Small and mid-sized factories want to hand over machine tending, light assembly and packing without fencing off floor space. They need a six-axis collaborative robot arm that two people can carry to a bench, bolt down and teach by hand. It works two shifts a day beside people, mostly about 600 mm out, so it must notice contact and stop within the force limits of ISO/TS 15066. It must hold its load when power fails. No cable may run outside it, where it would snag or collect dirt.

The arm plugs into our existing control cabinet by one M23 cable carrying 48 V and a CAN bus. It must fit the pedestals our customers already own.

We build robots. We machine, paint, assemble and test in house, and buy from foundries, forges, extruders, sheet-metal shops, plastics, rubber and composite moulders, electronics assemblers and drive makers.

| Target | Value |
|---|---|
| Payload | 5 kg, centre of mass up to 100 mm from the tool face |
| Reach, shoulder axis to last wrist axis | 915 mm |
| Travel | ±360° at each joint; elbow at least ±150° |
| Joint speed | 180°/s |
| Repeatability | ±0.1 mm |
| Mass, all that is bolted down | 25 kg at most |
| Mounting face | within Ø200 mm |
| Pedestal | four M8 on Ø150 mm; two 6 mm pins 140 mm apart, their line 35.5° from a screw |
| Tool face | ISO 9409-1-50-4-M6, with 24 V, 0.5 A and signals beside it |
| Supply | 48 V DC, 660 W |
| Protection | IP54 |
| Volume | 500 a year |
| Build cost | 7,000 euros at most |

**Design reasoning**

**What a stretched arm asks of the shoulder**

I split the reach into an upper arm of 425 mm, a forearm of 380 and a wrist offset of 110, which makes 915. The payload can lie further out than that. The last axis stands square to the offset, the tool face is 97 mm along it, and the load's centre may be 100 mm beyond. That puts the load √(110² + 197²) = 226 mm from the first wrist axis, and 805 + 226 = 1,031 mm from the shoulder.

There 5 kg makes 5 × 9.81 × 1.031 = 51 N m. I estimate the arm's own weight at another 62 N m, to be checked on the scales. So the shoulder holds about 113 N m, the elbow about 52, and the first wrist joint about 14, of which 11 is payload.

180°/s is 30 rpm. A 100:1 reducer lets the motor turn at 3,000 rpm, a good speed for a small 48 V motor. A planetary gear with 3′ of play would let the load wander 0.9 mm at full reach, so I take strain wave gears, which have almost none. They do twist, and 1′ is 0.3 mm out there. An encoder on the motor alone can't see that, so each joint has a second, absolute one on its output: 19 bits resolve 2π × 1,031 / 524,288 = 0.012 mm. The difference between the two encoders, with the motor current, also gives the contact signal.

**One drive, two sizes**

One drive size for all six joints would be cheapest to stock. But the bought parts of a large drive weigh about 1 kg more than those of a small one. Three large ones in the wrist, 0.84 m out on average, would add 25 N m at the shoulder. That makes 138 N m, and the large motor gives only 1.9 × 100 × 0.7 = 133. Six sizes would split the volume six ways. Two sizes, three of each in every arm, give 1,500 of each drive a year.

Complete bought actuators would save design work, but I would pay another firm's margin on the dearest part of the arm. The cost aim decides for frameless motors and reducer component sets in our own turned housings.

The large drive has a Ø85 motor and a size 25 reducer. I rate it at 120 N m lasting at the shoulder and 200 peak; the reducer bears 140 on average and 204 in peaks. The small one has a Ø50 motor and a size 17 reducer: 0.42 × 100 × 0.7 = 29 N m, rated at 25.

Weight and tilting bypass the gear through a crossed roller bearing. The one in the base is tilted most. It has a 74.2 mm pitch circle, so 113 N m loads it with 2 × 113 / 0.0742 = 3.0 kN, against a rating of 24.3 kN; the 0.2 kN of weight above it adds little. The flanges round its outer ring stay 0.4 mm apart, so the screws always clamp the bearing.

Spring-applied friction brakes sit on the motor shafts: 2 N m holds 200 at a large joint, 0.4 holds 40 at the wrist. A pin brake is simpler, but the arm drops by the play between its pins.

Output flanges and rotor shafts are C45 steel, because seals run and bearings sit on them. The drive's housings are 6061, turned and drilled. At this volume bar work needs no tooling and holds the fits.

**Carrying torque through a slim arm**

Each output flange is screwed to the next link. On a large joint that takes twelve M4 on Ø67. At 3 kN each and a friction of 0.15 they carry 12 × 3,000 × 0.15 × 0.0335 = 181 N m; a Ø4 dowel takes the last 19 N m of a peak.

The forearm root is harder. Outside it is only Ø80, like a wrist, yet it takes the elbow's 200 N m as bending. The wrist's eight M3 on Ø38 would see 4 × 200 / (8 × 0.038) = 2.6 kN each, above the 1.7 kN that 1 N m of tightening gives, so the joint would open. I give the root its own coupling: a Ø66 hub, twelve M4 on Ø56 at 1.2 kN each, and an 11 mm wall in the elbow.

The joint housings, elbow, base and both arm tubes are A356 castings. A large housing milled from solid would start as a block of over 5 kg and end mostly as chips. The three housings of a size are alike, so 1,500 a year share one gravity die. The arm tubes are wider inside than at their mouths and need sand cores. I have them sand cast, which saves a long die for 500 a year; paint covers the rougher skin.

The upper tube is Ø86 with a 4 mm wall, the forearm Ø62 with 3.5. At 200 N m the plain forearm tube sees about 22 MPa. An extruded tube with fitted ends would also be strong enough, but each tube is offset from its collars, away from the other. The collars' axes pass 148 mm apart, so without offsets the tubes would leave 148 − 43 − 31 = 74 mm between them. A hand needs 100 mm so as not to be crushed (ISO 13854). Offsets of 20 mm on the upper tube and 8 on the forearm make it 102; the last 2 mm are for the rough castings and their paint. Near the elbow the collars still pass only 48 mm apart, so the force tests must include a hand squeezed there.

**Keeping wires in and water out**

With all motor drives in the cabinet, eighteen phase leads plus the brake and encoder lines would have to twist in the base. A drive board in each joint cuts that to ten wires: three fine ones for each motor pole and four for logic, brakes and CAN. Every shaft is hollow, and a tube that turns with the output shields the wires from the rotor. It is 15 mm wide inside on large joints and 9 on small ones. The wires are held on both sides of each joint, so that they twist along their length. Where they lie on the edge of a housing's side port as they twist, it is chamfered 1 mm. On large joints a post leads the board's heat to the drive's rear plate.

The housings are open at the back, so that a driver reaches the link screws from inside. Moulded PC-ABS caps close them on a foam strip, squeezed from 4 mm to 2.7. At each joint a rubber ring's lip runs on a black anodised ring, with a shaft seal behind it.

The foot is a steel plate, screwed to the pedestal from above. The base then drops onto its spigot and is held by four M10, which can be reached with the arm in place.

Drives are built and sealed on the bench. Assembly starts at the upper arm and works outward: the empty housing goes on, the wires are threaded, then the drive slides in. Caps come last. The boards can be reached under their caps, but a drive comes out only after everything on one side of it.

**What holds, and what I still owe**

- Payload: met on torque at the elbow, 52 of 70 N m, and at the wrist, 14 of 25. At the shoulder 113 of 120 isn't proof, as 62 of it is estimated: the links must be weighed, and lightened if they bring more than 69.
- Reach: met, 915 mm.
- Travel: met in the joints themselves, ±360° and ±165° at the elbow. On a bench the shoulder can't use its full turn, because its axis is 187 mm up and the elbow would hang 425 below it. There are no hard stops. The controller limits travel and must keep the wrist off the upper arm.
- Speed: met for one loaded joint at a time, away from people. 120 N m at 180°/s is 377 W at the joint and 539 W at the motor, most of the motor rail's 600 W. With several joints at rated torque it is missed; the controller slows the move. I ask the buyer whether that will do; more than 660 W would take thicker wires through the arm, which the model doesn't have, as well as a stronger cabinet.
- Repeatability, contact forces, teaching by hand and IP54: to be tested. At full speed the contact forces would fail: 600 mm out the 5 kg load moves at 1.9 m/s, and alone would strike a chest (40 kg, 25 N/mm) with 1.9 × √(25,000 × 4.4) = 630 N, where ISO/TS 15066 allows 280. Half of the arm's 20.5 kg (without the foot plate) counts too, which turns the 4.4 kg into 11 and allows only 280 / √(25,000 × 11) = 0.53 m/s. So the controller gets a safety-rated limit that holds every point of arm and load to 0.5 m/s wherever people can reach them, which makes 0.5 × √(25,000 × 11) = 262 N. A hand pinned on the bench can't recoil, and would take 0.5 × √(75,000 × 15) = 530 N. Near anything that could pin one, the limit must be 280 / √(75,000 × 15) = 0.26 m/s, and the arm must back off, as a lasting squeeze may reach only 140 N. Force tests may lower both limits, and no arm works beside people before it has passed them. 600 mm out, 0.5 m/s is 0.83 rad/s or 48°/s, which lengthens cycles.
- Two shifts: to be tested. The large reducer's life is rated at 87 N m and 2,000 rpm. Run always at full stretch and speed, it would last (87/113)³ × 2/3 = 0.30 of that. Work at 600 mm is kinder. The hours must be worked out from a real cycle, and the wires, twisted by up to 3,300° a metre, need a life test.
- Power failure: met by the brakes' ratings, 200 N m for the shoulder's 113 and 40 for the wrist's 14. They have no mechanical release; freeing a joint takes the cabinet's brake supply. In a power cut a trapped person could then be freed only by forcing the brakes, so I add a 48 V battery to the cabinet, and no arm runs from a cabinet without one. It keeps the controller and the boards' logic alive, but reaches the brakes only through the hold-to-run release button, so a power cut still closes them. For half an hour the arm takes (0.7 + 0.55) × 48 / 2 = 30 Wh; the controller's own draw comes on top. The arm must be held before the button is pressed: a freed shoulder bears up to 113 N m, which is 113 / (9.81 × 1.031) = 11 kg at full reach, and only friction slows its fall. Freeing a joint with the mains off is to be tested.
- Mass: met, 22.3 of 25 kg with the foot plate.
- Mounting face: met, Ø180 within Ø200. The M23 socket reaches 103.5 mm from the axis.
- Pedestal and tool face: met, with four M8 on Ø150, pins 140 mm apart and 58 − 22.5 = 35.5° from a screw, and four M6 on Ø50. The tool socket gives 24 V, 0.6 A, four inputs and two outputs.
- Supply: met, 48 × (12.5 + 0.55 + 0.7) = 660 W, because the controller slows moves that would draw more. The arm also needs three 48 V rails, the battery and the release button; the buyer must say whether the existing cabinet can take them.
- No outside cables: met; the arm's wiring runs inside from the base socket to the tool socket.
- Volume: the processes suit 500 a year.
- Build cost: not costed, so 7,000 euros isn't shown until quotes are in. Two drive sizes, component sets and shared dies serve it.

The elbow casting is the part I watch most. I estimate 95 MPa in it at the 200 N m peak, which a load test has to confirm. A356-T6 bears only about 60 MPa for 500 million cycles, so the peaks in a work cycle must be counted, and the wall thickened if it wouldn't last.

design.py (build123d, millimetres) builds the pieces and their assembly, and ends with product, the parts list, where each made piece names the folder of its shop programs. Its other words: bodies: what moves as one, the first standing still; joins: how the copies of a body hold; joints: a tree, each at 0 in the pose drawn; couples: gears, screws, belts and cables; order: each copy with the way it comes from, and how far; show: about six seconds of the product at work; stands: false if it is held, hung or bolted down; mounted: what a wall, door or bench holds; yearly: how many are made in a year; spec: the ratings, loads, sizes and flows of such a product; drives: what moves each axis; tools: tool points with their payload; unit: two parts of one bought reducer or screw; harnesses: wires and cables with their ends, holds and runs, cut to length; tolerances: datums, sizes and fits that matter, by piece. Part 1 of 3:

FILE: design.py
"""Six-axis collaborative arm: 5 kg payload, 915 mm reach, two sizes of drive cartridge in cast housings. Its control cabinet stands apart, and is left out."""
import math
from collections import namedtuple
from functools import cache

from build123d import *


# Every piece of a joint has its origin on the axis, amid the black ring; +z runs to the cap and +x to the side port.

# ---------------------------------------------------------------- sizes
UPPER_ARM, FOREARM = 425, 380  # axis to axis
BASE_HEIGHT = 109  # floor to the first ring
POSE = dict(base=134.5, shoulder=225, elbow=88, wrist1=-141, wrist2=64, wrist3=-40)
TRAVEL, ELBOW_TRAVEL = 360, 165  # each way, the elbow from straight; no hard stops: the controller limits the travel, and keeps the links apart
RATIO, VOLTS = 100, 48  # of all six reducers and motors

PITCH = {2.5: 0.45, 3: 0.5, 4: 0.7, 6: 1, 8: 0.5, 10: 1.5}  # M8 is the tool socket's fine thread
CLEAR = {2.5: 2.9, 3: 3.4, 4: 4.5, 6: 6.6, 8: 9, 10: 11}
HEAD = {2.5: 4.5, 3: 5.5, 4: 7, 6: 10, 10: 16}  # ISO 4762
KEY = {2.5: 2, 3: 2.5, 4: 3, 6: 5, 10: 8}
COUNTERBORE = {2.5: 5.4, 3: 6.2, 4: 8, 8: 14, 10: 18}
STANDOFF_FLATS = {2.5: 5, 3: 5.5, 4: 7}
LEAD = 0.5  # lead-in chamfer
EDGE = 0.3  # broken edge
WAY_EDGE = 1  # chamfer behind a side port's cable way, where the bus lies as it twists
PLAY, CLOSE = 0.04, 0.01  # off a spigot that slides in or is bonded; off those that centre the roller bearing and the gear, as ISO g6
BOND = 0.05  # on a bore in which a part of stock size is bonded
PRESS, K5 = 0.04, 0.006  # on the cable tube's seat; on the rotor's journals, the middle of ISO k5
CLAMP_GAP = 0.4  # stays open between the flanges round a roller bearing's outer ring, so that the screws clamp a ring of any catalogue width
NUT_PITCH, NUT_RELIEF, NUT_HOLE, BOSS_RECESS = 0.75, 1.3, 2.5, 2.3  # the ring nut on that bearing's inner ring: thread, its relief, holes for the face spanner; the flexspline's register
SLOT_PLAY, SLOT_TRAVEL = 0.02, 0.4  # a clocking dowel meets a radial slot, so the pilot alone centres: across and along it
CAM_FLOAT, CAM_END_PLAY = 0.4, 0.1  # of the wave generator on its Oldham coupling
FLATS_PLAY = 0.08  # across the rotor shaft's flats, in the Oldham ring and the brake disc
SPOT = 1  # depth of spot faces in cast walls
PILOT = 2  # how far a link reaches over the hub that it is screwed to
GASKET, GASKET_GAP = 4, 2.7  # the sponge strip: free and squeezed height
CAP_LIP, SEAM_GAP = 0.8, 0.8  # the lip all round a cap's edge that covers the strip, and the seam that it leaves
FACET_BLEND = 3  # round the edge of a cap's facet
FACET_ROOT = 1.5  # in the corner behind that edge
GATE_PAD_SLOPE = 16  # of the pad under a cap's tip, which thickens the lip at the mould's gate and keeps the strip off its stub
CAP_TIP = (18, 40, 10)  # a large cap's tip ends in lands, not in feather edges: its half width, their spread and lean
CAP_SPIGOT, CAP_SEAT_W, SEAL_WASHER_T = (2, 1, 0.2), 11.113, 0.5  # the cap's register: over its screw's diameter, length, play; the flat that it stands on; the washer under that screw
SKIRT_SCREWS, SKIRT_SCREW, SUNK_HEAD, SKIRT_PAD = (135, 225), 3, 6.72, (8, 0.6)  # angles, thread and ISO 10642 head of a skirt's screws; diameter and height of their pads
SLIDER_T, SLIDER_EDGE, RING_STRETCH = 0.91, 0.2, 0.8  # the sliding ring's sheet, and its broken edges; off the rubber ring's diameters
RING_LIP, SEAL_LIP_BEND = (1.8, 0.8, 1.2, 0.7), 0.4  # the ring's lip: height, lean, width at root and tip; how far the rubber lips are bent back
POSTS = (60, 180, 300)  # angles of a board's standoffs
PLATE_SCREWS, TIE_SCREWS = (30, 150, 260), (90, 225, 315)  # uneven, so that rear plate, motor and gear go together one way only
BACK_WALL_T, RIM_NOTCH = 3.5, 32  # behind a cap's skirt, and under its tip
BOARD_T = 1.6
POLE_W, ROW_PITCH = 1.28, 3.6  # of the iC-MU readers: the pole width that they read on a master track, and from their master row of sensors to the nonius row
MOULD_DRAFT, SKIRT_DRAFT = 1.5, 0.75  # the second of the flat seats inside a cap's skirt, and of their pads
SHUT_OFF = 3  # the draft where a mould's core shuts on its cavity


class LARGE:
    """Base, shoulder and elbow joints."""
    name = "Large"
    radius, port_radius, height, port = 60, 60, 78, 73  # barrel, side port, ring to port axis, axis to port ring
    back, crown, waist = (-57.5, 168), (-68, 164), 1  # the poles that draw back and crown out, and the slimming of the flanks
    facet_z, facet_angle = 143, 22
    seam = ((-70, 19), (-4, 19), (0.7, 108), (26, 128), (80, 136))  # side view of the cap's edge
    seam_radii = (6, 30, 60)
    ring_w, ring_t = 6, 1.5
    wall, cap_wall, cap_floor, back_wall = 4.5, 2.4, 2, 37
    gasket_w = 2  # the sponge strip's width
    cap_seat, cap_screw, skirt_screw, skirt_z, skirt_r, pad_r = 131.5, 10, 8, 31, 59.5, 56.6  # the cap's three fixings on the casting
    mouth_d, pilot_d, seat_z, pilot_end = 114, 98, 13, 27  # the cartridge's seat
    hub_d, face_z, web, way_d = 75, -13, 6, 48  # output hub, and the wall of the link on it
    screw, screws, link_pcd, link_screw, dowel = 4, 12, 67, 14, 4
    flange_d, flange_z, split_z, shell_pcd, shell_screw, clamp_screw, shell_dowel_angle = 113, -4, 7, 105, 25, 16, 60
    roller = (60, 90, 13, 74.2, 4.9)  # crossed roller bearing: bore, outside, width, pitch circle, roller
    roller_z, seal_d, seal_w = -3, 85, 5
    cup_z, cup_d, boss_d, boss_t, boss_pcd, boss_screw = 11.5, 63.5, 40, 6, 30, (6, 16)  # strain wave set 25
    spline_z, spline_d, spline_w, spline_pcd, spline_screw, head_room_d = 33.5, 85, 10, 75, 20, 8
    gear_d, collar_d = 97, 97  # outsides of the cartridge
    ball, ball_name, ball_z = (25, 37, 7, 28.8), "6805", (46, 80)  # rotor bearings: bore, outside, width, inner ring
    stator_d, stack, stack_z, gap_d, rotor_bore, winding, rim, poles = 85, 18, 58.5, 63, 51, 5.5, 2.2, 16
    spring = (36.6, 30.6, 0.4, 1.8)  # wave washer: outside, inside, sheet, working height
    circlip = (1.2, 23.9, 1.3, 3, 4.4)  # DIN 471: thickness, groove, groove's width, back, lugs
    shaft_bore, flats, tube_d, tube_bore = 20.5, 23.5, 19, 15
    tube_ball, tube_ball_name = (17, 23, 4, 20.2), "6703"  # at the cable tube's encoder end
    oldham = (38, 32, 5)  # the wave generator's coupling ring: outside, across its flats, thickness
    plate_z, plate_t, plate_pcd, light_screw, plate_screw, tie_screw = 83.5, 6.5, 91, 3, 12, 60
    brake_d, brake_h, brake_pcd, brake_screw = 60, 14, 53, 16
    encoder_d = (33, 45, 57)  # output ring, motor ring's inside and outside
    pole_pairs, hub_web = (32, 67), (35, 53)  # on the master tracks of output ring and motor ring; the encoder hub's recess and outside
    post_r, post, stud = 38, 20, 6
    board_d, board_flat, board_hole, bracket_bore = 92, 38, 13, 9
    boss_pins, drum_holes = 4, 8
    lead_r, lead_hole, lead_bore, lead_angle, brake_lead_angle, bundle_d, clip_r = 37, 7, 5, 80, 280, 4, 42.5
    motor_socket, brake_socket = (37.9, 142, 50), (37, 228)  # under the board: radius, angle, mouth
    motor_pegs = []
    amps, brake_watts = 12, 7  # phase current at the motor's torque, 18 A at the peak; 0.16 N m/A makes 41 V at 3,000 rpm
    motor_lead, brake_lead, motor_wire = 41, 35, "AWG16 PTFE"  # free lengths
    tie_leads, clip_leads = (34, 20), (32, 24)  # to the power plug and the control plug
    gear, gear_torque, motor_torque, brake_torque, peak = 25, 87, 1.9, 2, 200  # frame size, then N m


class SMALL:
    """The three wrist joints."""
    name = "Small"
    radius, port_radius, height, port = 40, 40, 60, 50
    back, crown, waist = (-38.5, 128), (-36, 117), 2
    facet_z, facet_angle = 107.5, 20
    seam = ((-50, 16), (-2, 16), (6, 76), (26, 93), (56, 96))
    seam_radii = (3, 30, 30)
    ring_w, ring_t = 4, 1.2
    wall, cap_wall, cap_floor, back_wall = 3.5, 2, 1.6, 33
    gasket_w = 1.5  # under the cap's tip the strip lies on the sliding ring, clear of the bearing housing that turns inside it
    cap_seat, cap_screw, skirt_screw, skirt_z, skirt_r, pad_r = 93, 8, 6, 26, 39.3, 36.8
    mouth_d, pilot_d, seat_z, pilot_end = 75, 63, 8, 20
    hub_d, face_z, web, way_d = 45, -12, 4, 26
    screw, screws, link_pcd, link_screw, dowel = 3, 8, 38, 10, 3
    flange_d, flange_z, split_z, shell_pcd, shell_screw, clamp_screw, shell_dowel_angle = 74, -4, 2.5, 68, 20, 10, 45
    roller = (30, 55, 10, 42.1, 3.8)
    roller_z, seal_d, seal_w = -4, 52, 4
    cup_z, cup_d, boss_d, boss_t, boss_pcd, boss_screw = 7.5, 43.2, 27.2, 4.5, 20, (4, 12)  # strain wave set 17
    spline_z, spline_d, spline_w, spline_pcd, spline_screw, head_room_d = 27.5, 60, 6.5, 54, 16, 5.9
    gear_d, collar_d = 62.4, 60
    ball, ball_name, ball_z = (17, 26, 5, 19.9), "6803", (36, 59)
    stator_d, stack, stack_z, gap_d, rotor_bore, winding, rim, poles = 50, 14, 43.5, 35, 26, 4, 1.6, 20
    spring = (25.6, 21.4, 0.3, 1.4)
    circlip = (1, 16.2, 1.1, 2.3, 3.8)
    shaft_bore, flats, tube_d, tube_bore = 12, 15.5, 11, 9
    tube_ball, tube_ball_name = (10, 15, 4, 12.6), "6700"
    oldham = (27, 23, 3.5)
    plate_z, plate_t, plate_pcd, light_screw, plate_screw, tie_screw = 62.5, 5, 55, 2.5, 8, 45
    brake_d, brake_h, brake_pcd, brake_screw = 40, 10, 34, 12
    encoder_d = (29, 32, 37)
    pole_pairs, hub_web = (32, 42), (30, 36)
    post_r, post, stud = 26.5, 15, 3
    board_d, board_flat, board_hole, bracket_bore = 60, 25, 9, 5.6
    boss_pins, drum_holes = 0, 0
    lead_r, lead_hole, lead_bore, lead_angle, brake_lead_angle, bundle_d, clip_r = 22.2, 4.2, 3.2, 85, 275, 3, 26.5
    motor_socket, brake_socket = (24.6, 149, 51), (24.5, 224)
    motor_pegs, peg_d = [(2.54, 2.5), (2.54, -2.5)], 1.7  # Molex Nano-Fit header
    amps, brake_watts = 4.4, 4  # 7.5 A at the peak
    motor_lead, brake_lead, motor_wire = 29, 22, "AWG22 PTFE"
    tie_leads, clip_leads = (31, 19), (26, 26)
    gear, gear_torque, motor_torque, brake_torque, peak = 17, 31, 0.42, 0.4, 50


class ELBOW:
    """The forearm's root: a large barrel with a small port, and no drive."""
    name = "Elbow"
    radius, port_radius, height, port = LARGE.radius, SMALL.radius, 70, 64
    back, crown, waist = (-56.5, 135), (-74, 134), 0.8
    facet_z, facet_angle = 126, 27
    seam = ((-70, 20), (-4.5, 20), (-0.2, 99.5), (70, 107))
    seam_radii = (6, 20)
    wall, cap_wall, cap_floor, back_wall = LARGE.wall, LARGE.cap_wall, LARGE.cap_floor, LARGE.back_wall
    gasket_w = LARGE.gasket_w
    light_screw, cap_screw, skirt_screw, skirt_z = LARGE.light_screw, LARGE.cap_screw, LARGE.skirt_screw, LARGE.skirt_z
    cap_seat, skirt_r, pad_r = 103.5, 59.4, 56.5


class ROOT:
    """The forearm tube's coupling in the elbow's port: a wrist's outside, but it bears a large joint's torque as bending."""
    radius, ring_w, ring_t, mouth_d = SMALL.radius, SMALL.ring_w, SMALL.ring_t, SMALL.mouth_d
    hub_d, face_z, web, way_d = 66, -10, 11, 32
    screw, screws, link_pcd, link_screw, dowel = 4, 12, 56, 20, 4


for size in (LARGE, SMALL):  # levels that follow from those above
    size.roller_end = size.roller_z + size.roller[2]
    size.thread_z, size.flange_end = size.roller_end - 0.3, size.cup_z + BOSS_RECESS  # the ring nut's thread
    size.nose_z = size.face_z + PILOT + 0.5
    size.spline_end = size.spline_z + size.spline_w
    size.brake_z = size.plate_z + size.plate_t
    size.encoder_z = size.brake_z + size.brake_h + 0.5
    size.board_z = size.brake_z + size.post
    size.track_z = size.board_z - 1.4  # both magnet tracks, 0.4 under the readers
    size.track_r = [pairs * POLE_W / math.pi for pairs in size.pole_pairs]
    size.hub_z, size.ring_z = size.brake_z + 3.5, size.encoder_z + 1.2  # the shoulders under the encoder hub, and under both magnet rings
    size.tube_ball_z = size.ring_z - size.tube_ball[2]
    size.cam_z = size.spline_z + 0.5  # the wave generator's face
    size.shaft_z, size.shaft_end = size.cam_z - 3.5, size.tube_ball_z - 0.5
    size.motor_end = size.plate_z + 1.5
    size.grommet_d = size.tube_bore + 4
    size.brake_head_z = size.brake_z + size.brake_h - size.light_screw - 0.2
    size.next = size
ELBOW.next = ROOT
ELBOW.floor_z = LARGE.web - LARGE.face_z
ELBOW.pilot_end = ELBOW.floor_z + SPOT

# The tubes lie off their collars' axis, away from each other, and pass 102 apart: a hand needs 100.
Tube = namedtuple("Tube", "root end length d offset collar flare wall plate")
UPPER_TUBE = Tube(LARGE, LARGE, UPPER_ARM - 2 * LARGE.port, 86, 20, 9, 51, 4, 6)
FORE_TUBE = Tube(ROOT, SMALL, FOREARM - ELBOW.port - SMALL.port, 62, 8, 5, 52, 3.5, 7)
HUB_ROOT = 3.048  # the radius at the foot of a tube's hubs

FOOT_D, FOOT_T, FOOT_SPIGOT_D, FOOT_RECESS_D, FOOT_FLOOR = 180, 12, 118, 104, 4
BASE_D, BASE_CONE, BASE_WALL = 176, (29, 79), 5
BOLT, BOLT_PCD, BOLT_SEAT = (10, 20), 144, 21
MOUNT_BOLT, MOUNT_PCD, MOUNT_ANGLE, MOUNT_SEAT = 8, 150, 58, 3.6  # four cap screws hold the plate down from above, on any table; the base's sole covers their heads
FOOT_DOWEL, FOOT_DOWEL_AT, FOOT_DOWEL_OUT = (6, 12), (75, 121), 5  # radius and angle
FOOT_SEAL, FOOT_GROOVE = (168, 2), (2.7, 1.5)  # O-ring under the base's skirt; its groove's width and depth
POCKET_R, POCKET_BACK = 29, 62.5  # the scoops round the bolts
FLOOR_PIN, FLOOR_PIN_R, FLOOR_PIN_ANGLE = 6, 70, 22.5
INLET_Z, INLET_Y, INLET_D, INLET_SQUARE, INLET_FLANGE, INLET_BOSS = 48, 83.5, 20, 19.8, 26, 44  # M23 panel socket
INLET_T, INLET_TAIL, INLET_PCD = 2.7, 9, 12
EARTH_AT, TIE_POST_AT = (40, 16), (-10, 43)  # under the base's floor
TIE_POST, ELBOW_POST_AT = (40, 5), (28.5, 30)  # length and stud of the posts for the bus's clips in base and elbow; radius and angle of the elbow's

TOOL_FACE, TOOL_SPLIT, TOOL_NECK_D, TOOL_D, TOOL_BAND = -37, -24, 79.5, 81, (-14, -17)
TOOL_SEAM, TOOL_BEVEL = 1, 2.5  # the V-groove between body and flange, and the flange's bevel
TOOL_ROOM_D, TOOL_LEDGE_D, TOOL_BOARD_Z, TOOL_BOARD_D, TOOL_BOARD_PCD = 62, 46, -19.5, 58, 51.5
TOOL_PCD, TOOL_SCREW_Z, TOOL_SPIGOT = 71, -27, (59, 3)  # the flange's screws; bore and length of its spigot
TOOL_FLOOR, TOOL_WELL = 12.8, (42, 11)  # the flange's thickness over the tool's threads; the well for the board's tall parts, and the thickness there
TOOL_SEAL, TOOL_GROOVE = (62, 1.5), (1.9, 1.15)  # O-ring round the spigot; its rebate's width and depth
TOOL_BOARD_HOLE, TOOL_TIE, TOOL_TIE_HOLE = 8, (-6.6, 3.1), 3  # the bus comes through the middle, and is tied down through two holes
TOOL_SOCKET_X, TOOL_SOCKET_Z, TOOL_SOCKET_L, TOOL_NOTCH = 38, -17, 7, (17, 12)  # M8 panel socket; the board's notch from x, and its width
TOOL_PLUGS, TOOL_NETS = (-17.8, 9), ("AI0", "AI1", "DI0", "DI1", "+24V", "DO0", "DO1", "GND")  # x of the tool board's two sockets; the tool socket's pins
ISO_PILOT, ISO_RECESS, ISO_PCD, ISO_THREAD, ISO_PIN = (63, 6.5), (31.5, 6.2), 50, (6, 8), (6, 6.2)  # ISO 9409-1-50-4-M6
BOSS_WASHER_T, DOWEL_L, DOWEL_OUT, GROMMET_L = 1.52, 8, 3, 4
TUBE_SEAT, TUBE_STOP = 0.4, 1  # off the cable tube, where it is pressed in, and the web that it stops on
SEAL_GROOVE = (4, 0.4)  # width and depth of the cable tube's groove for its seal
HUB_PRESS, RING_SPIGOT = 0.03, 1  # on the encoder hub's ground seat; height of the rib that centres the motor's magnet ring
BOSS_PIN, BOSS_PIN_PCD, BOARD_SCREW = (4, 10, 0.8), 34, 8  # the large flexsplines' spring pins: diameter, length, wall; length of the drive boards' screws
CLIP_W, CLIP_T, CLIP_LEG, CLIP_SCREW = 10, 1.2, 8, (4, 8)  # nylon P-clips: band, and from the bundle to the screw
HEAT_AT, HEAT_D, HEAT_FLOOR, HEAT_PAD, HEAT_GAP = (37.2, 38), 13, 5, 1.5, 1.1  # the large boards' heat post: radius and angle; its pad, free and squeezed
BRACKET_T, BRACKET_ARM, BRACKET_FINGER, BRACKET_HOOK = 2, 6, (1.3, 3, 7), 1.8
LIP, AIR_GAP, LUG_T = 2.5, 0.6, 0.8  # over the circular spline; round the rotor; the earth lug
SLOTS, BRAKE_LEVELS = 18, (1, 3, 4.5)  # of the stators; tops of the brake's flange, disc and armature


def port_of(s):
    """Where the next joint or tube sits in a housing's side port."""
    return Pos(s.port, 0, s.height) * Rot(0, 90, 0)


FLIP = Rot(180, 0, 0)
BASE_TOP = Pos(0, 0, BASE_HEIGHT)
AXIS_1 = BASE_TOP * Rot(0, 0, POSE["base"])
AXIS_2 = AXIS_1 * port_of(LARGE) * Rot(0, 0, POSE["shoulder"])
AXIS_3 = AXIS_2 * Pos(UPPER_ARM, 0, 0) * Rot(0, 0, 180)
ELBOW_AT = AXIS_3 * Rot(0, 0, POSE["elbow"]) * FLIP
AXIS_4 = ELBOW_AT * Pos(FOREARM, 0, ELBOW.height - SMALL.height) * Rot(0, 0, 180)
AXIS_5 = AXIS_4 * Rot(0, 0, POSE["wrist1"]) * port_of(SMALL).inverse()
AXIS_6 = AXIS_5 * Rot(0, 0, POSE["wrist2"]) * port_of(SMALL).inverse()
TOOL_AT = AXIS_6 * Rot(0, 0, POSE["wrist3"])
INLET_AT = Pos(0, INLET_Y, INLET_Z) * Rot(-90, 0, 0)
TOOL_SOCKET_AT = Pos(TOOL_SOCKET_X, 0, TOOL_SOCKET_Z) * Rot(0, 90, 0)

Joint = namedtuple("Joint", "name size number frame output carrier driven")  # carrier: the link with the motor; driven: the link on the output flange
JOINTS = J1, J2, J3, J4, J5, J6 = (
    Joint("base", LARGE, 1, AXIS_1, BASE_TOP, "shoulder", "base"),
    Joint("shoulder", LARGE, 2, AXIS_2, AXIS_1 * port_of(LARGE), "upper arm", "shoulder"),
    Joint("elbow", LARGE, 3, AXIS_3, ELBOW_AT * FLIP, "upper arm", "forearm"),
    Joint("wrist 1", SMALL, 1, AXIS_4, AXIS_5 * port_of(SMALL), "forearm", "first wrist link"),
    Joint("wrist 2", SMALL, 2, AXIS_5, AXIS_6 * port_of(SMALL), "first wrist link", "second wrist link"),
    Joint("wrist 3", SMALL, 3, AXIS_6, TOOL_AT * Rot(0, 0, 180), "second wrist link", "tool end"))

# ---------------------------------------------------------------- features that many pieces share
UP = (Align.CENTER, Align.CENTER, Align.MIN)
DOWN = (Align.CENTER, Align.CENTER, Align.MAX)
Holes = namedtuple("Holes", "kind at z way d depth through", defaults=[False])  # drill, flat, tap, ream or slot, from level z along way (1 or -1)


def polar(r, angle):
    return r * math.cos(math.radians(angle)), r * math.sin(math.radians(angle))


def circle_of(pcd, count, first=None):
    """A bolt circle; it starts half a pitch from +x unless told otherwise."""
    return [polar(pcd / 2, (180 / count if first is None else first) + k * 360 / count) for k in range(count)]


def posts_of(s):
    return [polar(s.post_r, angle) for angle in POSTS]


def chamfered(outline):
    """Corners (diameter, z) or (diameter, z, chamfer) of a turned outline, as points (radius, z)."""
    corners, points = [Vector(c[0] / 2, c[1]) for c in outline], []
    for k, corner in enumerate(corners):
        sides = (corners[k - 1], corners[(k + 1) % len(corners)])
        points += [corner + (side - corner).normalized() * outline[k][2] for side in sides] if len(outline[k]) > 2 else [corner]
    return [(p.X, p.Y) for p in points]


def turned(outline, mode=Mode.ADD, frame=Location()):
    """Revolves an outline about the frame's z."""
    with BuildSketch(Plane.XZ) as section:
        with BuildLine():
            Polyline(chamfered(outline), close=True)
        make_face()
    return revolve(frame * section.sketch, axis=frame.z_axis, mode=mode)


def dowel_slot(at, z, way, d, out=DOWEL_OUT):
    return Holes("slot", [at], z, way, d + SLOT_PLAY, out + LEAD)


def slot_ends(slot):
    (x, y), share = slot.at[0], SLOT_TRAVEL / 2 / math.hypot(*slot.at[0])
    return [(x * f, y * f) for f in (1 - share, 1 + share)]


def drilled(holes, frame=Location()):
    """Cuts holes. A blind thread's tap drill goes two pitches further."""
    for h in holes:
        if h.kind == "slot":
            with BuildSketch(Plane.XY.offset(h.z)) as slot:
                SlotCenterPoint(h.at[0], slot_ends(h)[0], h.d)
            extrude(frame * slot.sketch, amount=h.way * h.depth, mode=Mode.SUBTRACT)
            continue
        with Locations([frame * Pos(x, y, h.z) for x, y in h.at]):
            Cylinder(h.d / 2, h.depth, align=UP if h.way > 0 else DOWN, mode=Mode.SUBTRACT)
            if h.kind == "tap" and not h.through:
                Cylinder((h.d - PITCH[h.d]) / 2, h.depth + 2 * PITCH[h.d], align=UP if h.way > 0 else DOWN, mode=Mode.SUBTRACT)
            if h.kind == "ream" and not h.through:
                Cylinder(h.d / 2 - 0.1, h.depth + 0.6, align=UP if h.way > 0 else DOWN, mode=Mode.SUBTRACT)


def ring_seat_end(s):
    """The seat of a rubber ring ends at the root of its lip."""
    return round(SLIDER_T - SEAL_LIP_BEND + RING_LIP[0] - s.ring_w / 2, 1)


def turned_piece(outline, holes=()):
    with BuildPart() as piece:
        turned(outline)
        drilled(holes)
    return piece.part


def socket_back(s):
    """The inner face of the wall that a link has on a joint's hub."""
    return s.face_z - s.web - SPOT


def socket_outline(s):
    """The room that a link leaves for a joint's output end: mouth, pilot and cable way."""
    mouth, floor, back = -s.ring_w / 2, s.face_z + PILOT, socket_back(s)
    return [(0, mouth + 1), (s.mouth_d + 2 * EDGE + 2, mouth + 1), (s.mouth_d, mouth - EDGE), (s.mouth_d, floor), (s.hub_d, floor, LEAD), (s.hub_d, s.face_z),
            (s.way_d, s.face_z), (s.way_d, back - 0.5), (0, back - 0.5)]


def socket_holes(s):
    screws, seat = circle_of(s.link_pcd, s.screws), s.face_z - s.web
    return [Holes("drill", screws, s.face_z, -1, CLEAR[s.screw], s.web + SPOT, True),
            dowel_slot((s.link_pcd / 2, 0), s.face_z, -1, s.dowel),
            Holes("flat", screws, seat - SPOT, 1, COUNTERBORE[s.screw], SPOT)]


def hub_holes(s, depth):
    """Threads and dowel hole of an output hub or a tube's end."""
    return [Holes("tap", circle_of(s.link_pcd, s.screws), s.face_z, 1, s.screw, depth, True), Holes("ream", [(s.link_pcd / 2, 0)], s.face_z, 1, s.dowel, DOWEL_L - DOWEL_OUT)]


# ---------------------------------------------------------------- the skin, and what is cut from it
def blend(rows):
    """A smooth solid from the first round section to the last, drawn toward those between. A row: the section's two points (x, z) on y = 0, and its half width."""
    poles = [[(a[0], 0, a[1]), (a[0], 2 * half, a[1]), (b[0], 2 * half, b[1]), (b[0], 0, b[1])] for a, b, half in rows]
    flank = Face.make_bezier_surface(poles, [[1, 1 / 3, 1 / 3, 1]] * len(rows))
    rims = flank.edges().sort_by(Axis.Y)[-2:]
    return Solid(Shell([flank, flank.mirror(Plane.XZ), *(Face(Wire([rim, rim.mirror(Plane.XZ)])) for rim in rims)]))


@cache
def skin(s, inset=0.0):
    """A housing with its cap: one blend from the ring round the corner to the port, and the facet on that corner. With inset, the room inside a wall."""
    r, q = s.radius - inset, s.port_radius - inset
    throat = s.height - q
    with BuildPart() as body:
        add(blend([((r, 0), (-r, 0), r),
                   ((r, throat / 2), (s.back[0] + inset, s.back[1] - inset), r - s.waist),
                   (((r + s.port) / 2, throat), (s.crown[0] + inset, s.crown[1] - inset), r - s.waist),
                   ((s.port, throat), (s.port, s.height + q), q)]))
        split(bisect_by=Plane(Pos(0, 0, s.facet_z) * Rot(0, -s.facet_angle, 0)).offset(-inset), keep=Keep.BOTTOM)
        if not inset:
            fillet(body.faces().filter_by(GeomType.PLANE).sort_by(Axis.Z)[-1].edges(), FACET_BLEND)
    return body.part


@cache
def cap_side(s, gap=0.0):
    """All that lies on the cap's side of the seam, from gap beyond it."""
    far = 200
    with BuildPart() as side:
        with BuildSketch(Plane.XZ) as view:
            with BuildLine():
                Polyline((-far, s.seam[0][1]), *s.seam[1:], (far, s.seam[-1][1]), (far, far), (-far, far), close=True)
            make_face()
            for corner, radius in zip(s.seam[1:], s.seam_radii):
                fillet(view.vertices().sort_by_distance((*corner, 0))[0], radius)
            if gap:
                offset(amount=-gap, kind=Kind.INTERSECTION)
        extrude(amount=far, both=True)
    return side.part


def port_wall(s):
    return Plane.YZ.offset(s.port + s.next.face_z - s.next.web - SPOT)


@cache
def housing_room(s):
    """The cored hollow of a housing, between the cartridge's seat and the port's wall."""
    with BuildPart() as room:
        add(skin(s, s.wall))
        split(bisect_by=Plane.XY.offset(s.pilot_end))
        split(bisect_by=port_wall(s), keep=Keep.BOTTOM)
        fillet(room.faces().sort_by(Axis.X)[-1].edges().filter_by(GeomType.LINE, reverse=True), 2.5)
    return room.part


def skirt_pads(s):
    """The two pads that a cap's skirt is screwed to; z points outward."""
    return [Rot(0, 0, angle) * Pos(s.pad_r, 0, s.skirt_z) * Rot(0, 90 - SKIRT_DRAFT, 0) for angle in SKIRT_SCREWS]


def cap_seat(s):
    """Where a cap's boss stands on top of the port's wall."""
    return Pos(port_wall(s).origin.X + (SPOT + s.next.web + PILOT) / 2, 0, s.cap_seat)


def back_wall(s, stock=0):
    """The floor round the cartridge, and the low wall that backs the cap's skirt. With stock, its pads before they are faced."""
    outside, foot = 2 * (s.pad_r - SKIRT_PAD[1]), s.seam[0][1] - 1
    inside = outside - 2 * BACK_WALL_T
    with BuildPart() as wall:
        turned([(0, foot), (outside, foot), (outside, s.back_wall), (inside, s.back_wall), (inside, s.pilot_end, 0.8), (0, s.pilot_end)])
        with Locations([pad * Pos(0, 0, stock) for pad in skirt_pads(s)]):
            Cylinder(SKIRT_PAD[0] / 2, stock + BACK_WALL_T / 2, align=DOWN)
    return wall.part


def skirt_hole():
    return Holes("tap", [(0, 0)], 0, -1, SKIRT_SCREW, SKIRT_PAD[1] + BACK_WALL_T + 0.1, True)


def cap_seat_holes(s):
    (over, long, play), reach = CAP_SPIGOT, s.cap_screw - s.cap_floor - SEAL_WASHER_T
    return [Holes("flat", [(0, 0)], 0, -1, s.light_screw + over + play, long + EDGE), Holes("tap", [(0, 0)], -long - EDGE, -1, s.light_screw, thread_depth(s.light_screw, reach - long - EDGE))]


def cap_fixings(s):
    """The machined seat, register and threads for a cap"""
    with Locations(cap_seat(s)):
        Box(s.next.web + 2 * PILOT, CAP_SEAT_W, s.wall, align=UP, mode=Mode.SUBTRACT)
    drilled(cap_seat_holes(s), cap_seat(s))
    for pad in skirt_pads(s):
        drilled([skirt_hole()], pad)


@cache
def housing_casting(s):
    """The grey part of the skin, hollowed."""
    with BuildPart() as casting:
        add(skin(s))
        add(cap_side(s), mode=Mode.SUBTRACT)
        add(housing_room(s), mode=Mode.SUBTRACT)
        add(back_wall(s))
    return casting.part


def shell_dowel(s):
    """Clocks the cartridge in its housing."""
    return polar(s.shell_pcd / 2, s.shell_dowel_angle)


def housing_holes(s):
    return [Holes("tap", circle_of(s.shell_pcd, s.screws), s.seat_z, 1, s.screw, s.flange_z + s.shell_screw + 2 * PITCH[s.screw] - s.seat_z),
            dowel_slot(shell_dowel(s), s.seat_z, 1, s.dowel)]


def clip_of(s):
    """Where the cable clip lies on the inside of the port's wall, over the cable way."""
    return Plane((port_wall(s).origin.X, 0, s.height + s.clip_r), x_dir=(0, 1, 0), z_dir=(-1, 0, 0)).location


def clip_screw_x(s):
    return s.bundle_d / 2 + CLIP_LEG


def clip_hole(s):
    return Holes("tap", [(-s.clip_r, clip_screw_x(s))], s.face_z + PILOT, -1, CLIP_SCREW[0], PILOT + s.web + SPOT, True)


def rim_notch(s):
    """Where the cap runs out to the port's ring, the rim under it ends square"""
    with Locations((s.port + s.next.face_z + PILOT, 0, s.height)):
        Box(s.port, RIM_NOTCH, s.port_radius, align=(Align.MIN, Align.CENTER, Align.MIN), mode=Mode.SUBTRACT)


def joint_housing(s):
    end, seat_d = ring_seat_end(s), 2 * (s.radius - s.ring_t)
    with BuildPart() as housing:
        add(housing_casting(s))
        split(bisect_by=Plane.YZ.offset(s.port - s.ring_w / 2), keep=Keep.BOTTOM)
        split(bisect_by=Plane.XY.offset(s.ring_w / 2))
        turned([(0, end), (seat_d, end, EDGE), (seat_d, s.ring_w / 2), (0, s.ring_w / 2)])  # the ring's seat
        turned([(0, end), (s.mouth_d + 2 * EDGE, end), (s.mouth_d, end + EDGE), (s.mouth_d, s.seat_z), (s.pilot_d, s.seat_z, EDGE), (s.pilot_d, s.pilot_end), (0, s.pilot_end)], Mode.SUBTRACT)
        drilled(housing_holes(s))
        turned(socket_outline(s), Mode.SUBTRACT, port_of(s))
        with Locations(port_of(s) * Pos(0, 0, socket_back(s))):
            Cone(s.way_d / 2 + WAY_EDGE, s.way_d / 2, WAY_EDGE, align=UP, mode=Mode.SUBTRACT)
        drilled([*socket_holes(s), clip_hole(s)], port_of(s))
        rim_notch(s)
        cap_fixings(s)
    return housing.part


def elbow_post_holes():
    at = [polar(*ELBOW_POST_AT)]
    return [Holes("flat", at, ELBOW.pilot_end, -1, COUNTERBORE[4] + 0.5, SPOT), Holes("tap", at, -LARGE.face_z, 1, CLIP_SCREW[0], LARGE.web + SPOT, True)]


def make_elbow_housing():
    with BuildPart() as housing:
        add(housing_casting(ELBOW))
        split(bisect_by=Plane.YZ.offset(ELBOW.port - SMALL.ring_w / 2), keep=Keep.BOTTOM)
        split(bisect_by=Plane.XY.offset(LARGE.ring_w / 2))
        for s, frame in ((LARGE, FLIP), (ROOT, port_of(ELBOW))):
            turned(socket_outline(s), Mode.SUBTRACT, frame)
            drilled(socket_holes(s), frame)
        drilled(elbow_post_holes())
        rim_notch(ELBOW)
        cap_fixings(ELBOW)
    return housing.part


def drafted_pin(s, z, d):
    """Rises from z over a cap's seat."""
    with Locations(cap_seat(s) * Pos(0, 0, z)):
        Cone(d / 2, d / 2 + 20 * math.tan(math.radians(MOULD_DRAFT)), 20, align=UP)


def well_d(s):
    return 2 * s.light_screw + 0.4


@cache
def cap_boss(s):
    """Stands on the casting, and enters its register"""
    over, long, _ = CAP_SPIGOT
    with BuildPart() as boss:
        drafted_pin(s, 0, well_d(s) + 2.4)
        turned([(0, -long), (s.light_screw + over, -long, EDGE), (s.light_screw + over, 0), (0, 0)], frame=cap_seat(s))
    return boss.part


@cache
def cap_well(s):
    """Well and hole of the screw in that boss"""
    with BuildPart() as well:
        drafted_pin(s, s.cap_floor, well_d(s))
        with Locations(cap_seat(s) * Pos(0, 0, s.cap_floor)):
            Cylinder(CLEAR[s.light_screw] / 2, s.cap_floor + CAP_SPIGOT[1], align=DOWN)
    return well.part


def cap_end(s, gap=SEAM_GAP):
    return Plane.YZ.offset(s.port - s.next.ring_w / 2 - gap)


@cache
def clear_of_rim(s, gap):
    """All that lies gap or more from the seam and from the port's sliding ring."""
    with BuildPart() as side:
        add(cap_side(s, gap))
        split(bisect_by=cap_end(s, gap), keep=Keep.BOTTOM)
    return side.part


def cap_tip(s):
    """On the cap's end, level with the top of the port."""
    return Pos(cap_end(s).origin.X, 0, s.height + s.port_radius)


@cache
def cap_outside(s):
    """The skin up to a cap's tip."""
    half, spread, lean = CAP_TIP
    with BuildPart() as outside:
        add(skin(s))
        split(bisect_by=cap_end(s), keep=Keep.BOTTOM)
        for side in (1, -1) * (s is LARGE):
            split(bisect_by=Plane(cap_tip(s) * Pos(0, side * half, 0) * Rot(0, 0, -side * spread) * Rot(side * (lean - 90), 0, 0)), keep=Keep.BOTTOM)
    return outside.part


@cache
def cap_inside(s, inset):
    """The room inside a cap's lip, wall or gasket, less the gate's pad."""
    with BuildPart() as inside:
        add(skin(s, inset))
        split(bisect_by=Plane(cap_tip(s) * Pos(0, 0, -inset) * Rot(0, GATE_PAD_SLOPE, 0)), keep=Keep.BOTTOM)
    return inside.part


@cache
def cap_room(s):
    """The hollow under a cap and the gasket's rebate behind its lip, less the boss and the skirt's two flat seats."""
    with BuildPart() as hollow:
        add(cap_inside(s, s.cap_wall))
        fillet(hollow.faces().filter_by(GeomType.PLANE).sort_by(Axis.X)[0].edges(), FACET_ROOT)
        for pad in skirt_pads(s):
            split(bisect_by=Plane(pad), keep=Keep.BOTTOM)
    with BuildPart() as wall:
        add(clear_of_rim(s, GASKET_GAP))
        add(hollow.part, mode=Mode.SUBTRACT)
    with BuildPart() as room:
        add(cap_inside(s, CAP_LIP))
        add(wall.part, mode=Mode.SUBTRACT)
        add(cap_boss(s), mode=Mode.SUBTRACT)
    return room.part


def cap(s):
    """The top screw closes the seam's upper runs; the skirt's two draw its long runs shut, and hold its foot down."""
    sunk, hole = s.skirt_r - s.pad_r, CLEAR[SKIRT_SCREW]
    with BuildPart() as shell:
        add(clear_of_rim(s, SEAM_GAP))
        add(cap_boss(s))
        add(cap_outside(s), mode=Mode.INTERSECT)
        add(cap_room(s), mode=Mode.SUBTRACT)
        add(cap_well(s), mode=Mode.SUBTRACT)
        for pad in skirt_pads(s):  # the heads lie flush, and seal on their cones
            turned([(0, -1), (hole, -1), (hole, sunk - (SUNK_HEAD - hole) / 2), (SUNK_HEAD + 2, sunk + 1), (0, sunk + 1)], Mode.SUBTRACT, pad)
    return shell.part


def make_gasket(s):
    """The strip in the rebate all round the cap's edge and over its tip, drawn at its free height"""
    with BuildPart() as strip:
        add(clear_of_rim(s, (GASKET_GAP - GASKET) / 2))
        add(clear_of_rim(s, (GASKET_GAP + GASKET) / 2), mode=Mode.SUBTRACT)
        add(cap_inside(s, CAP_LIP), mode=Mode.INTERSECT)
        add(cap_inside(s, CAP_LIP + s.gasket_w), mode=Mode.SUBTRACT)
        add(cap_boss(s), mode=Mode.SUBTRACT)
    return strip.part


def ring_outline(s):
    """Drawn free. It is stretched over its seat, and only its greased lip bears on the sliding ring, with about 0.1 N a millimetre."""
    (high, lean, thick, thin), outside, top, root = RING_LIP, 2 * s.radius - RING_STRETCH, s.ring_w / 2, ring_seat_end(s)
    inside = outside - 2 * s.ring_t
    under = [(inside + 2 * thick, root), (outside, root)] if s.ring_t > thick else [(outside, root)]
    return [(inside, root), (inside - 2 * lean, root - high), (inside + 2 * (thin - lean), root - high), *under, (outside, top, EDGE), (inside, top)]


def sliding_ring_outline(s):
    """Bonded on the next link's rim, flush with its mouth. It bridges the rim's notch, so the lip has an unbroken track, and the cap's gasket a face that stands still."""
    edge = [SLIDER_EDGE] * (s is LARGE)  # the small one is tumbled
    return [(s.mouth_d, 0), (2 * s.radius, 0), (2 * s.radius, SLIDER_T, *edge), (s.mouth_d, SLIDER_T, *edge)]


@cache
def tube_skin(t, inset=0.0):
    """An arm tube between its end walls: collar, flare, straight tube, and the same again."""
    start, low = (t.plate, t.plate + 2.2) if inset else (t.end.ring_w / 2, t.collar)
    high, wide, slim, ease = t.flare - inset / 2, t.end.radius - inset, t.d / 2 - inset, 0.3 * (t.flare - t.collar)
    wide -= max(0, low - t.collar) / 2  # where the end wall reaches into the flare, the hollow starts narrower
    rows = [((x + r, z), (x - r, z), r) for x, r, z in ((0, wide, low), (0, wide, low + ease), (-t.offset, slim, high - ease), (-t.offset, slim, high))]
    with BuildPart() as body:
        add(blend(rows))
        with Locations((0, 0, start)):
            Cylinder(wide, low - start, align=UP)
        if inset:
            fillet(body.edges().group_by(Axis.Z)[0], 2)
        with Locations((-t.offset, 0, high)):
            Cylinder(slim, t.length / 2 - high, align=UP)
        mirror(about=Plane.XY.offset(t.length / 2))
    return body.part


def tube_ends(t):
    """Each end's coupling and frame."""
    return (t.root, Location()), (t.end, Pos(0, 0, t.length) * FLIP)


def tube_end_outline(s):
    end, seat_d, hub_d = ring_seat_end(s), 2 * (s.radius - s.ring_t), s.hub_d - PLAY
    return [(0, s.face_z), (hub_d, s.face_z, LEAD), (hub_d, end), (seat_d, end, EDGE), (seat_d, s.ring_w / 2), (0, s.ring_w / 2)]


def tube_end(s):
    with BuildPart() as end:
        turned(tube_end_outline(s))
        fillet(end.edges().filter_by(GeomType.CIRCLE).sort_by_distance((s.hub_d / 2, 0, ring_seat_end(s)))[0], HUB_ROOT)
    return end.part


def tube_way(s):
    return s.link_pcd - 10


def tube_holes(s):
    threads, dowel = hub_holes(s, s.link_screw - s.web + 2 * PITCH[s.screw])
    return [threads._replace(through=False), dowel]


def arm_tube(t):
    with BuildPart() as tube:
        add(tube_skin(t))
        add(tube_skin(t, t.wall), mode=Mode.SUBTRACT)
        for s, frame in tube_ends(t):
            add(frame * tube_end(s))
            way = tube_way(s)
            turned([(0, s.face_z), (way + 2 * LEAD, s.face_z), (way, s.face_z + LEAD), (way, t.plate), (0, t.plate)], Mode.SUBTRACT, frame)
            drilled(tube_holes(s), frame)
    return tube.part


def scoops(grow, floor):
    """The four drafted scoops round the bolts."""
    with BuildPart() as cones:
        with Locations([(x, y, floor) for x, y in circle_of(2 * (POCKET_BACK + POCKET_R), 4)]):
            Cone(POCKET_R + grow, POCKET_R + grow + 1.8, BASE_HEIGHT - floor, align=UP)
    return cones.part


def inlet_boss(inset):
    """The pad at the back of the base that carries the socket"""
    half = INLET_BOSS / 2 - min(inset, BASE_WALL)
    with BuildPart() as boss:
        with BuildSketch(Plane.XZ):
            with Locations((0, INLET_Z)):
                Circle(half)
            Polygon((-half - 1.5, FOOT_T), (half + 1.5, FOOT_T), (half, INLET_Z), (-half, INLET_Z), align=None)
        extrude(amount=inset - INLET_Y if inset else -BASE_D)
        turned([(0, FOOT_T), (BASE_D - 1, FOOT_T), (BASE_D - 6, BASE_HEIGHT), (0, BASE_HEIGHT)], Mode.INTERSECT)
    return boss.part


@cache
def base_room():
    neck, floor = LARGE.radius - BASE_WALL, BASE_HEIGHT + LARGE.face_z - LARGE.web - SPOT
    with BuildPart() as room:
        turned([(0, FOOT_T), (BASE_D - 2 * BASE_WALL, FOOT_T), (BASE_D - 2 * BASE_WALL - 2, BASE_CONE[0] - 2), (2 * neck - 2, BASE_CONE[1] - 2), (2 * neck - 4, floor, 2), (0, floor)])
        add(scoops(BASE_WALL, FOOT_T), mode=Mode.SUBTRACT)
        add(inlet_boss(INLET_TAIL))
    return room.part


@cache
def base_skin():
    top = BASE_HEIGHT - LARGE.ring_w / 2
    with BuildPart() as body:
        with BuildSketch(Plane.XZ) as section:
            Polygon((0, FOOT_T), (BASE_D / 2, FOOT_T), (BASE_D / 2 - 0.6, BASE_CONE[0]), (LARGE.radius + 0.5, BASE_CONE[1]), (LARGE.radius, top), (0, top), align=None)
            fillet(section.vertices().filter_by_position(Axis.Y, *BASE_CONE), 16)
        revolve(axis=Axis.Z)
        add(scoops(0, BOLT_SEAT + SPOT), mode=Mode.SUBTRACT)
        fillet(body.edges().filter_by(GeomType.BSPLINE), 2.5)
        add(inlet_boss(0))
    return body.part


def base_holes():
    bolts, floor = circle_of(BOLT_PCD, 4), BASE_HEIGHT + LARGE.face_z + PILOT
    return [Holes("flat", bolts, BOLT_SEAT + SPOT, -1, COUNTERBORE[BOLT[0]], SPOT), Holes("drill", bolts, FOOT_T, 1, CLEAR[BOLT[0]], BOLT_SEAT + SPOT - FOOT_T, True),
            Holes("tap", [EARTH_AT], floor, -1, 4, LARGE.web + PILOT + SPOT, True), Holes("tap", [TIE_POST_AT], floor, -1, CLIP_SCREW[0], LARGE.web + PILOT + SPOT, True),
            Holes("flat", [EARTH_AT, TIE_POST_AT], floor - PILOT - LARGE.web - SPOT, 1, 10, SPOT)]


def sole_hole():
    """For the foot plate's dowel"""
    return dowel_slot(polar(*FOOT_DOWEL_AT), FOOT_T, 1, FOOT_DOWEL[0], FOOT_DOWEL_OUT)


def inlet_holes():
    return [Holes("flat", [(0, 0)], 4, -1, INLET_BOSS - 8, 4), Holes("flat", [(0, 0)], 0, -1, INLET_D, INLET_TAIL, True), Holes("tap", circle_of(INLET_SQUARE * math.sqrt(2), 4), 0, -1, 2.5, 6.3)]


def make_base():
    with BuildPart() as base:
        add(base_skin())
        add(base_room(), mode=Mode.SUBTRACT)
        turned(socket_outline(LARGE), Mode.SUBTRACT, BASE_TOP)
        turned([(0, FOOT_T), (FOOT_SPIGOT_D, FOOT_T), (FOOT_SPIGOT_D, FOOT_T + PILOT + LEAD), (0, FOOT_T + PILOT + LEAD)], Mode.SUBTRACT)
        drilled(socket_holes(LARGE), BASE_TOP)
        drilled([*base_holes(), sole_hole()])
        drilled(inlet_holes(), INLET_AT)
    return base.part


def foot_outline():
    spigot = FOOT_SPIGOT_D - 0.1
    return [(0, 0), (FOOT_D, 0, 1), (FOOT_D, FOOT_T - 4), (BASE_D + 1, FOOT_T), (spigot, FOOT_T), (spigot, FOOT_T + PILOT, LEAD), (FOOT_RECESS_D, FOOT_T + PILOT, LEAD), (FOOT_RECESS_D, FOOT_FLOOR), (0, FOOT_FLOOR)]


def foot_holes():
    """For the base's bolts and dowel, and for the bench's bolts and locating pin"""
    mounts = circle_of(MOUNT_PCD, 4, MOUNT_ANGLE)
    return [Holes("tap", circle_of(BOLT_PCD, 4), FOOT_T, -1, BOLT[0], FOOT_T, True), Holes("ream", [polar(*FOOT_DOWEL_AT)], FOOT_T, -1, FOOT_DOWEL[0], FOOT_DOWEL[1] - FOOT_DOWEL_OUT),
            Holes("flat", mounts, FOOT_T, -1, COUNTERBORE[MOUNT_BOLT], FOOT_T - MOUNT_SEAT), Holes("drill", mounts, MOUNT_SEAT, -1, CLEAR[MOUNT_BOLT], MOUNT_SEAT, True),
            Holes("ream", [polar(FLOOR_PIN_R, FLOOR_PIN_ANGLE)], 0, 1, FLOOR_PIN, FLOOR_PIN)]


def make_foot_plate():
    middle, (wide, deep) = sum(FOOT_SEAL), FOOT_GROOVE
    with BuildPart() as plate:
        turned(foot_outline())
        turned([(middle - wide, FOOT_T - deep), (middle + wide, FOOT_T - deep), (middle + wide, FOOT_T), (middle - wide, FOOT_T)], Mode.SUBTRACT)
        drilled(foot_holes())
        with BuildSketch():  # the slot for the second locating pin
            with Locations(polar(-FLOOR_PIN_R, FLOOR_PIN_ANGLE)):
                SlotCenterToCenter(2, FLOOR_PIN, rotation=FLOOR_PIN_ANGLE)
        extrude(amount=FLOOR_PIN, mode=Mode.SUBTRACT)
    return plate.part


def tool_body_outline():
    s, top, floor = SMALL, -SMALL.ring_w / 2, SMALL.face_z + PILOT
    rebate_d, rebate_z = TOOL_ROOM_D + 2 * TOOL_GROOVE[0], TOOL_SPLIT + TOOL_GROOVE[1]
    return [(s.mouth_d, top, EDGE), (TOOL_NECK_D, top, EDGE / 2), (TOOL_NECK_D, TOOL_BAND[0]), (TOOL_D, TOOL_BAND[1]), (TOOL_D, TOOL_SPLIT, TOOL_SEAM),
            (rebate_d, TOOL_SPLIT), (rebate_d, rebate_z), (TOOL_ROOM_D, rebate_z, EDGE),
            (TOOL_ROOM_D, TOOL_BOARD_Z), (TOOL_LEDGE_D, TOOL_BOARD_Z), (TOOL_LEDGE_D, socket_back(s)), (s.way_d, socket_back(s), EDGE), (s.way_d, s.face_z),
            (s.hub_d, s.face_z), (s.hub_d, floor, LEAD), (s.mouth_d, floor)]


def tool_board_screws():
    return [polar(TOOL_BOARD_PCD / 2, angle) for angle in POSTS]


def tool_body_holes():
    return [*(h._replace(at=[(-x, -y) for x, y in h.at]) for h in socket_holes(SMALL)), Holes("tap", circle_of(TOOL_PCD, 6), TOOL_SPLIT, 1, 3, 8),
            Holes("ream", [(-TOOL_PCD / 2, 0)], TOOL_SPLIT, 1, SMALL.dowel, DOWEL_L - DOWEL_OUT), Holes("tap", tool_board_screws(), TOOL_BOARD_Z, 1, 2.5, 5.5)]


def tool_lead_room():
    """Behind the tool socket"""
    return Holes("flat", [(TOOL_ROOM_D / 2 - 5.2, 0)], TOOL_BOARD_Z, 1, 10, TOOL_SOCKET_Z + 4.5 - TOOL_BOARD_Z)

def make_tool_body():
    with BuildPart() as body:
        turned(tool_body_outline())
        drilled([*tool_body_holes(), tool_lead_room()])
        drilled(tool_socket_holes(), TOOL_SOCKET_AT)
    return body.part


def tool_socket_holes():
    return [Holes("flat", [(0, 0)], TOOL_D / 2 - TOOL_SOCKET_X, -1, 11, TOOL_D / 2 - TOOL_SOCKET_X), Holes("tap", [(0, 0)], 0, -1, 8, 10, True)]


def tool_flange_outline():
    shoulder, spigot, end = TOOL_FACE + ISO_PILOT[1], TOOL_ROOM_D - PLAY, TOOL_SPLIT + TOOL_SPIGOT[1]
    floor, well = TOOL_FACE + TOOL_FLOOR, TOOL_FACE + TOOL_WELL[1]
    return [(0, TOOL_FACE + ISO_RECESS[1]), (ISO_RECESS[0], TOOL_FACE + ISO_RECESS[1]), (ISO_RECESS[0], TOOL_FACE, 1), (ISO_PILOT[0], TOOL_FACE, 1), (ISO_PILOT[0], shoulder),
            (TOOL_D, shoulder, TOOL_BEVEL), (TOOL_D, TOOL_SPLIT, TOOL_SEAM), (spigot, TOOL_SPLIT), (spigot, end, EDGE), (TOOL_SPIGOT[0], end),
            (TOOL_SPIGOT[0], floor), (TOOL_WELL[0], floor, LEAD), (TOOL_WELL[0], well), (0, well)]


def tool_flange_holes():
    screws, shoulder = circle_of(TOOL_PCD, 6), TOOL_FACE + ISO_PILOT[1]
    return [Holes("tap", circle_of(ISO_PCD, 4), TOOL_FACE, 1, *ISO_THREAD), Holes("ream", [(ISO_PCD / 2, 0)], TOOL_FACE, 1, *ISO_PIN),
            Holes("flat", screws, shoulder, 1, COUNTERBORE[3], TOOL_SCREW_Z - shoulder), Holes("drill", screws, TOOL_SPLIT, -1, CLEAR[3], TOOL_SPLIT - shoulder, True),
            Holes("drill", [(-TOOL_PCD / 2, 0)], TOOL_SPLIT, -1, SMALL.dowel + 0.2, DOWEL_OUT + LEAD)]


def make_tool_board():
    with BuildPart() as board:
        with BuildSketch():
            Circle(TOOL_BOARD_D / 2)
            Circle(TOOL_BOARD_HOLE / 2, mode=Mode.SUBTRACT)
            with Locations(TOOL_TIE, (TOOL_TIE[0], -TOOL_TIE[1])):
                Circle(TOOL_TIE_HOLE / 2, mode=Mode.SUBTRACT)
            with Locations((TOOL_NOTCH[0], 0)):
                RectangleRounded(TOOL_BOARD_D, TOOL_NOTCH[1], 2, align=(Align.MIN, Align.CENTER), mode=Mode.SUBTRACT)
            with Locations(tool_board_screws()):
                Circle(2.7 / 2, mode=Mode.SUBTRACT)
        extrude(amount=BOARD_T)
    return board.part


# ---------------------------------------------------------------- the drive cartridge, from the output to the board
def thread_depth(d, reach):
    """A blind thread ends two pitches past its screw's tip."""
    return round(reach + 2 * PITCH[d], 1)


def boss_screws(s): return circle_of(s.boss_pcd, 8)
def boss_pins(s): return circle_of(BOSS_PIN_PCD, s.boss_pins, 0)
def clamp_screws(s): return circle_of(s.shell_pcd, 4, 0)
def plate_screws(s): return [polar(s.plate_pcd / 2, angle) for angle in PLATE_SCREWS]
def tie_screws(s): return [polar(s.plate_pcd / 2, angle) for angle in TIE_SCREWS]
def spline_screws(s): return circle_of(s.spline_pcd, s.screws)
def brake_screws(s): return circle_of(s.brake_pcd, 3, 0)


def nut_relief(s):
    """The groove under the ring nut's thread: floor, from, to."""
    return s.roller[0] - 1.2, s.thread_z - NUT_RELIEF, s.thread_z


def output_flange(s):
    """One steel hub from the flexspline's boss to the next link; it carries the seal's track, the roller bearing with its ring nut, and the cable tube."""
    hub, seat, rim, end, web = s.hub_d - PLAY, s.roller[0] - CLOSE, round(s.roller[3] - 2), s.flange_end, s.nose_z + GROMMET_L
    (relief, low, high), (d, length) = nut_relief(s), s.boss_screw
    outline = [(s.way_d, s.face_z, EDGE), (hub, s.face_z, LEAD), (hub, s.roller_z - 0.5, LEAD), (rim, s.roller_z - 0.5), (rim, s.roller_z), (seat, s.roller_z),
               (seat, low), (relief, low), (relief, high), (seat, high), (seat, end, LEAD), (s.boss_d, end, EDGE), (s.boss_d, s.cup_z),
               (s.tube_d - TUBE_SEAT, s.cup_z, LEAD), (s.tube_d - TUBE_SEAT, web + TUBE_STOP), (s.tube_bore, web + TUBE_STOP), (s.tube_bore, web), (s.grommet_d, web),
               (s.grommet_d, s.nose_z, EDGE), (s.way_d, s.nose_z)]
    pins = [Holes("drill", boss_pins(s), s.cup_z, -1, BOSS_PIN[0], BOSS_PIN[1] / 2)] if s.boss_pins else []
    return outline, [*hub_holes(s, s.roller_z - s.face_z), Holes("tap", boss_screws(s), s.cup_z, -1, d, thread_depth(d, length - s.boss_t - BOSS_WASHER_T)), *pins]


def bearing_housing(s):
    """Seats the lip seal, and presses the roller bearing's outer ring into the gear housing: 36 kN from the shell screws at 2.4 N m (small: 13 kN at 1 N m)."""
    nose, shoulder = s.roller[1] + 6, s.hub_d + 3
    outline = [(s.seal_d, s.nose_z, EDGE), (nose, s.nose_z, LEAD), (nose, s.flange_z), (s.flange_d, s.flange_z, EDGE), (s.flange_d, s.split_z, EDGE), (s.roller[1], s.split_z, LEAD),
               (s.roller[1], s.roller_z), (shoulder, s.roller_z), (shoulder, s.nose_z + s.seal_w), (s.seal_d, s.nose_z + s.seal_w)]
    thick = s.split_z - s.flange_z
    return outline, [Holes("drill", circle_of(s.shell_pcd, s.screws), s.split_z, -1, CLEAR[s.screw], thick, True), Holes("drill", clamp_screws(s), s.split_z, -1, CLEAR[3], thick, True)]


def inner_clamp(s, core=0):
    """A ring nut on the output flange. It presses the roller bearing's inner ring, whatever its width, with 15 kN at 150 N m (small: 6 kN at 30), and is thread-locked. With core, before threading."""
    bore, rim = s.roller[0], round(s.roller[3] - 2)
    mouths = [(bore - core, z, core / 2) if core else (bore, z) for z in (s.flange_end, s.roller_end)]
    return [(rim, s.roller_end, EDGE), (rim, s.flange_end, EDGE), *mouths], [Holes("drill", circle_of((bore + rim) / 2, 6), s.flange_end, -1, NUT_HOLE, NUT_HOLE)]


def gear_housing(s):
    """Clamps the roller bearing's outer ring, centres the cartridge in its housing, and carries the circular spline.
    A bead of silicone in the gap to the bearing housing, and flange sealant on both faces of the spline, keep the grease in."""
    start, pilot, end, bore = s.split_z + CLAMP_GAP, s.pilot_d - PLAY, s.spline_z + LIP, s.cup_d + 2
    outline = [(s.roller[1], start, LEAD), (s.flange_d, start, EDGE), (s.flange_d, s.seat_z, EDGE), (pilot, s.seat_z), (pilot, s.seat_z + 6), (s.gear_d, s.seat_z + 9), (s.gear_d, end, EDGE),
               (s.spline_d, end, EDGE), (s.spline_d, s.spline_z), (bore, s.spline_z, EDGE), (bore, s.cup_z + 3.2), (s.hub_d + 1, s.cup_z + 3.2), (s.hub_d + 1, s.roller_end), (s.roller[1], s.roller_end)]
    tie_z = end if s.plate_pcd > s.spline_d else s.spline_z  # the motor's tie screws pass outside the spline, or through it
    return outline, [Holes("drill", circle_of(s.shell_pcd, s.screws), start, 1, CLEAR[s.screw], s.seat_z - start, True), Holes("tap", clamp_screws(s), start, 1, 3, s.seat_z - start, True),
                     Holes("ream", [shell_dowel(s)], start, 1, s.dowel, s.seat_z - start, True),
                     Holes("tap", spline_screws(s), s.spline_z, -1, s.screw, thread_depth(s.screw, s.spline_screw - s.spline_w)),
                     Holes("tap", tie_screws(s), tie_z, -1, s.light_screw, thread_depth(s.light_screw, tie_z + s.tie_screw - s.brake_z))]


def boss_washer(s):
    """Spreads the screws' load over the flexspline's boss."""
    with BuildPart() as washer:
        with BuildSketch():
            Circle(s.boss_d / 2 + 1)
            Circle(s.tube_d / 2 + 0.3, mode=Mode.SUBTRACT)
            with Locations(boss_screws(s)):
                Circle(CLEAR[s.boss_screw[0]] / 2, mode=Mode.SUBTRACT)
        extrude(amount=BOSS_WASHER_T)
    return washer.part


def seal_groove(s):
    """The cable tube's groove for its seal: floor, from, to."""
    (wide, deep), back = SEAL_GROOVE, s.shaft_z - 4.5
    return s.tube_d - 2 * deep, back, back + wide


def cable_tube(s):
    """Keeps the wires off the rotor, and turns the output encoder, whose ring is bonded on behind the tube's bearing, both down on the shoulder."""
    start, seat, journal = s.nose_z + GROMMET_L + TUBE_STOP, s.tube_d - TUBE_SEAT + PRESS, s.tube_ball[0] - PLAY / 2
    floor, low, high = seal_groove(s)
    return [(s.tube_bore, start, 0.2), (seat, start, EDGE), (seat, s.cup_z), (s.tube_d, s.cup_z + 1), (s.tube_d, low), (floor, low), (floor, high), (s.tube_d, high),
            (s.tube_d, s.tube_ball_z), (journal, s.tube_ball_z), (journal, s.track_z, 0.1), (s.tube_bore, s.track_z, 0.2)], []


def encoder_hub(s):
    """Pressed on the rotor shaft, down to its shoulder. The same bore guides the cable tube's bearing, and the motor's magnet ring is bonded on the web."""
    (recess, outside), inside, bore, top = s.hub_web, s.encoder_d[1], s.tube_ball[1], s.ring_z + RING_SPIGOT
    return [(bore, s.hub_z, EDGE), (s.ball[0], s.hub_z), (s.ball[0], s.encoder_z), (outside, s.encoder_z), (outside, s.ring_z), (inside - PLAY, s.ring_z), (inside - PLAY, top, EDGE),
            (recess, top), (recess, s.ring_z), (bore, s.ring_z, EDGE)], []
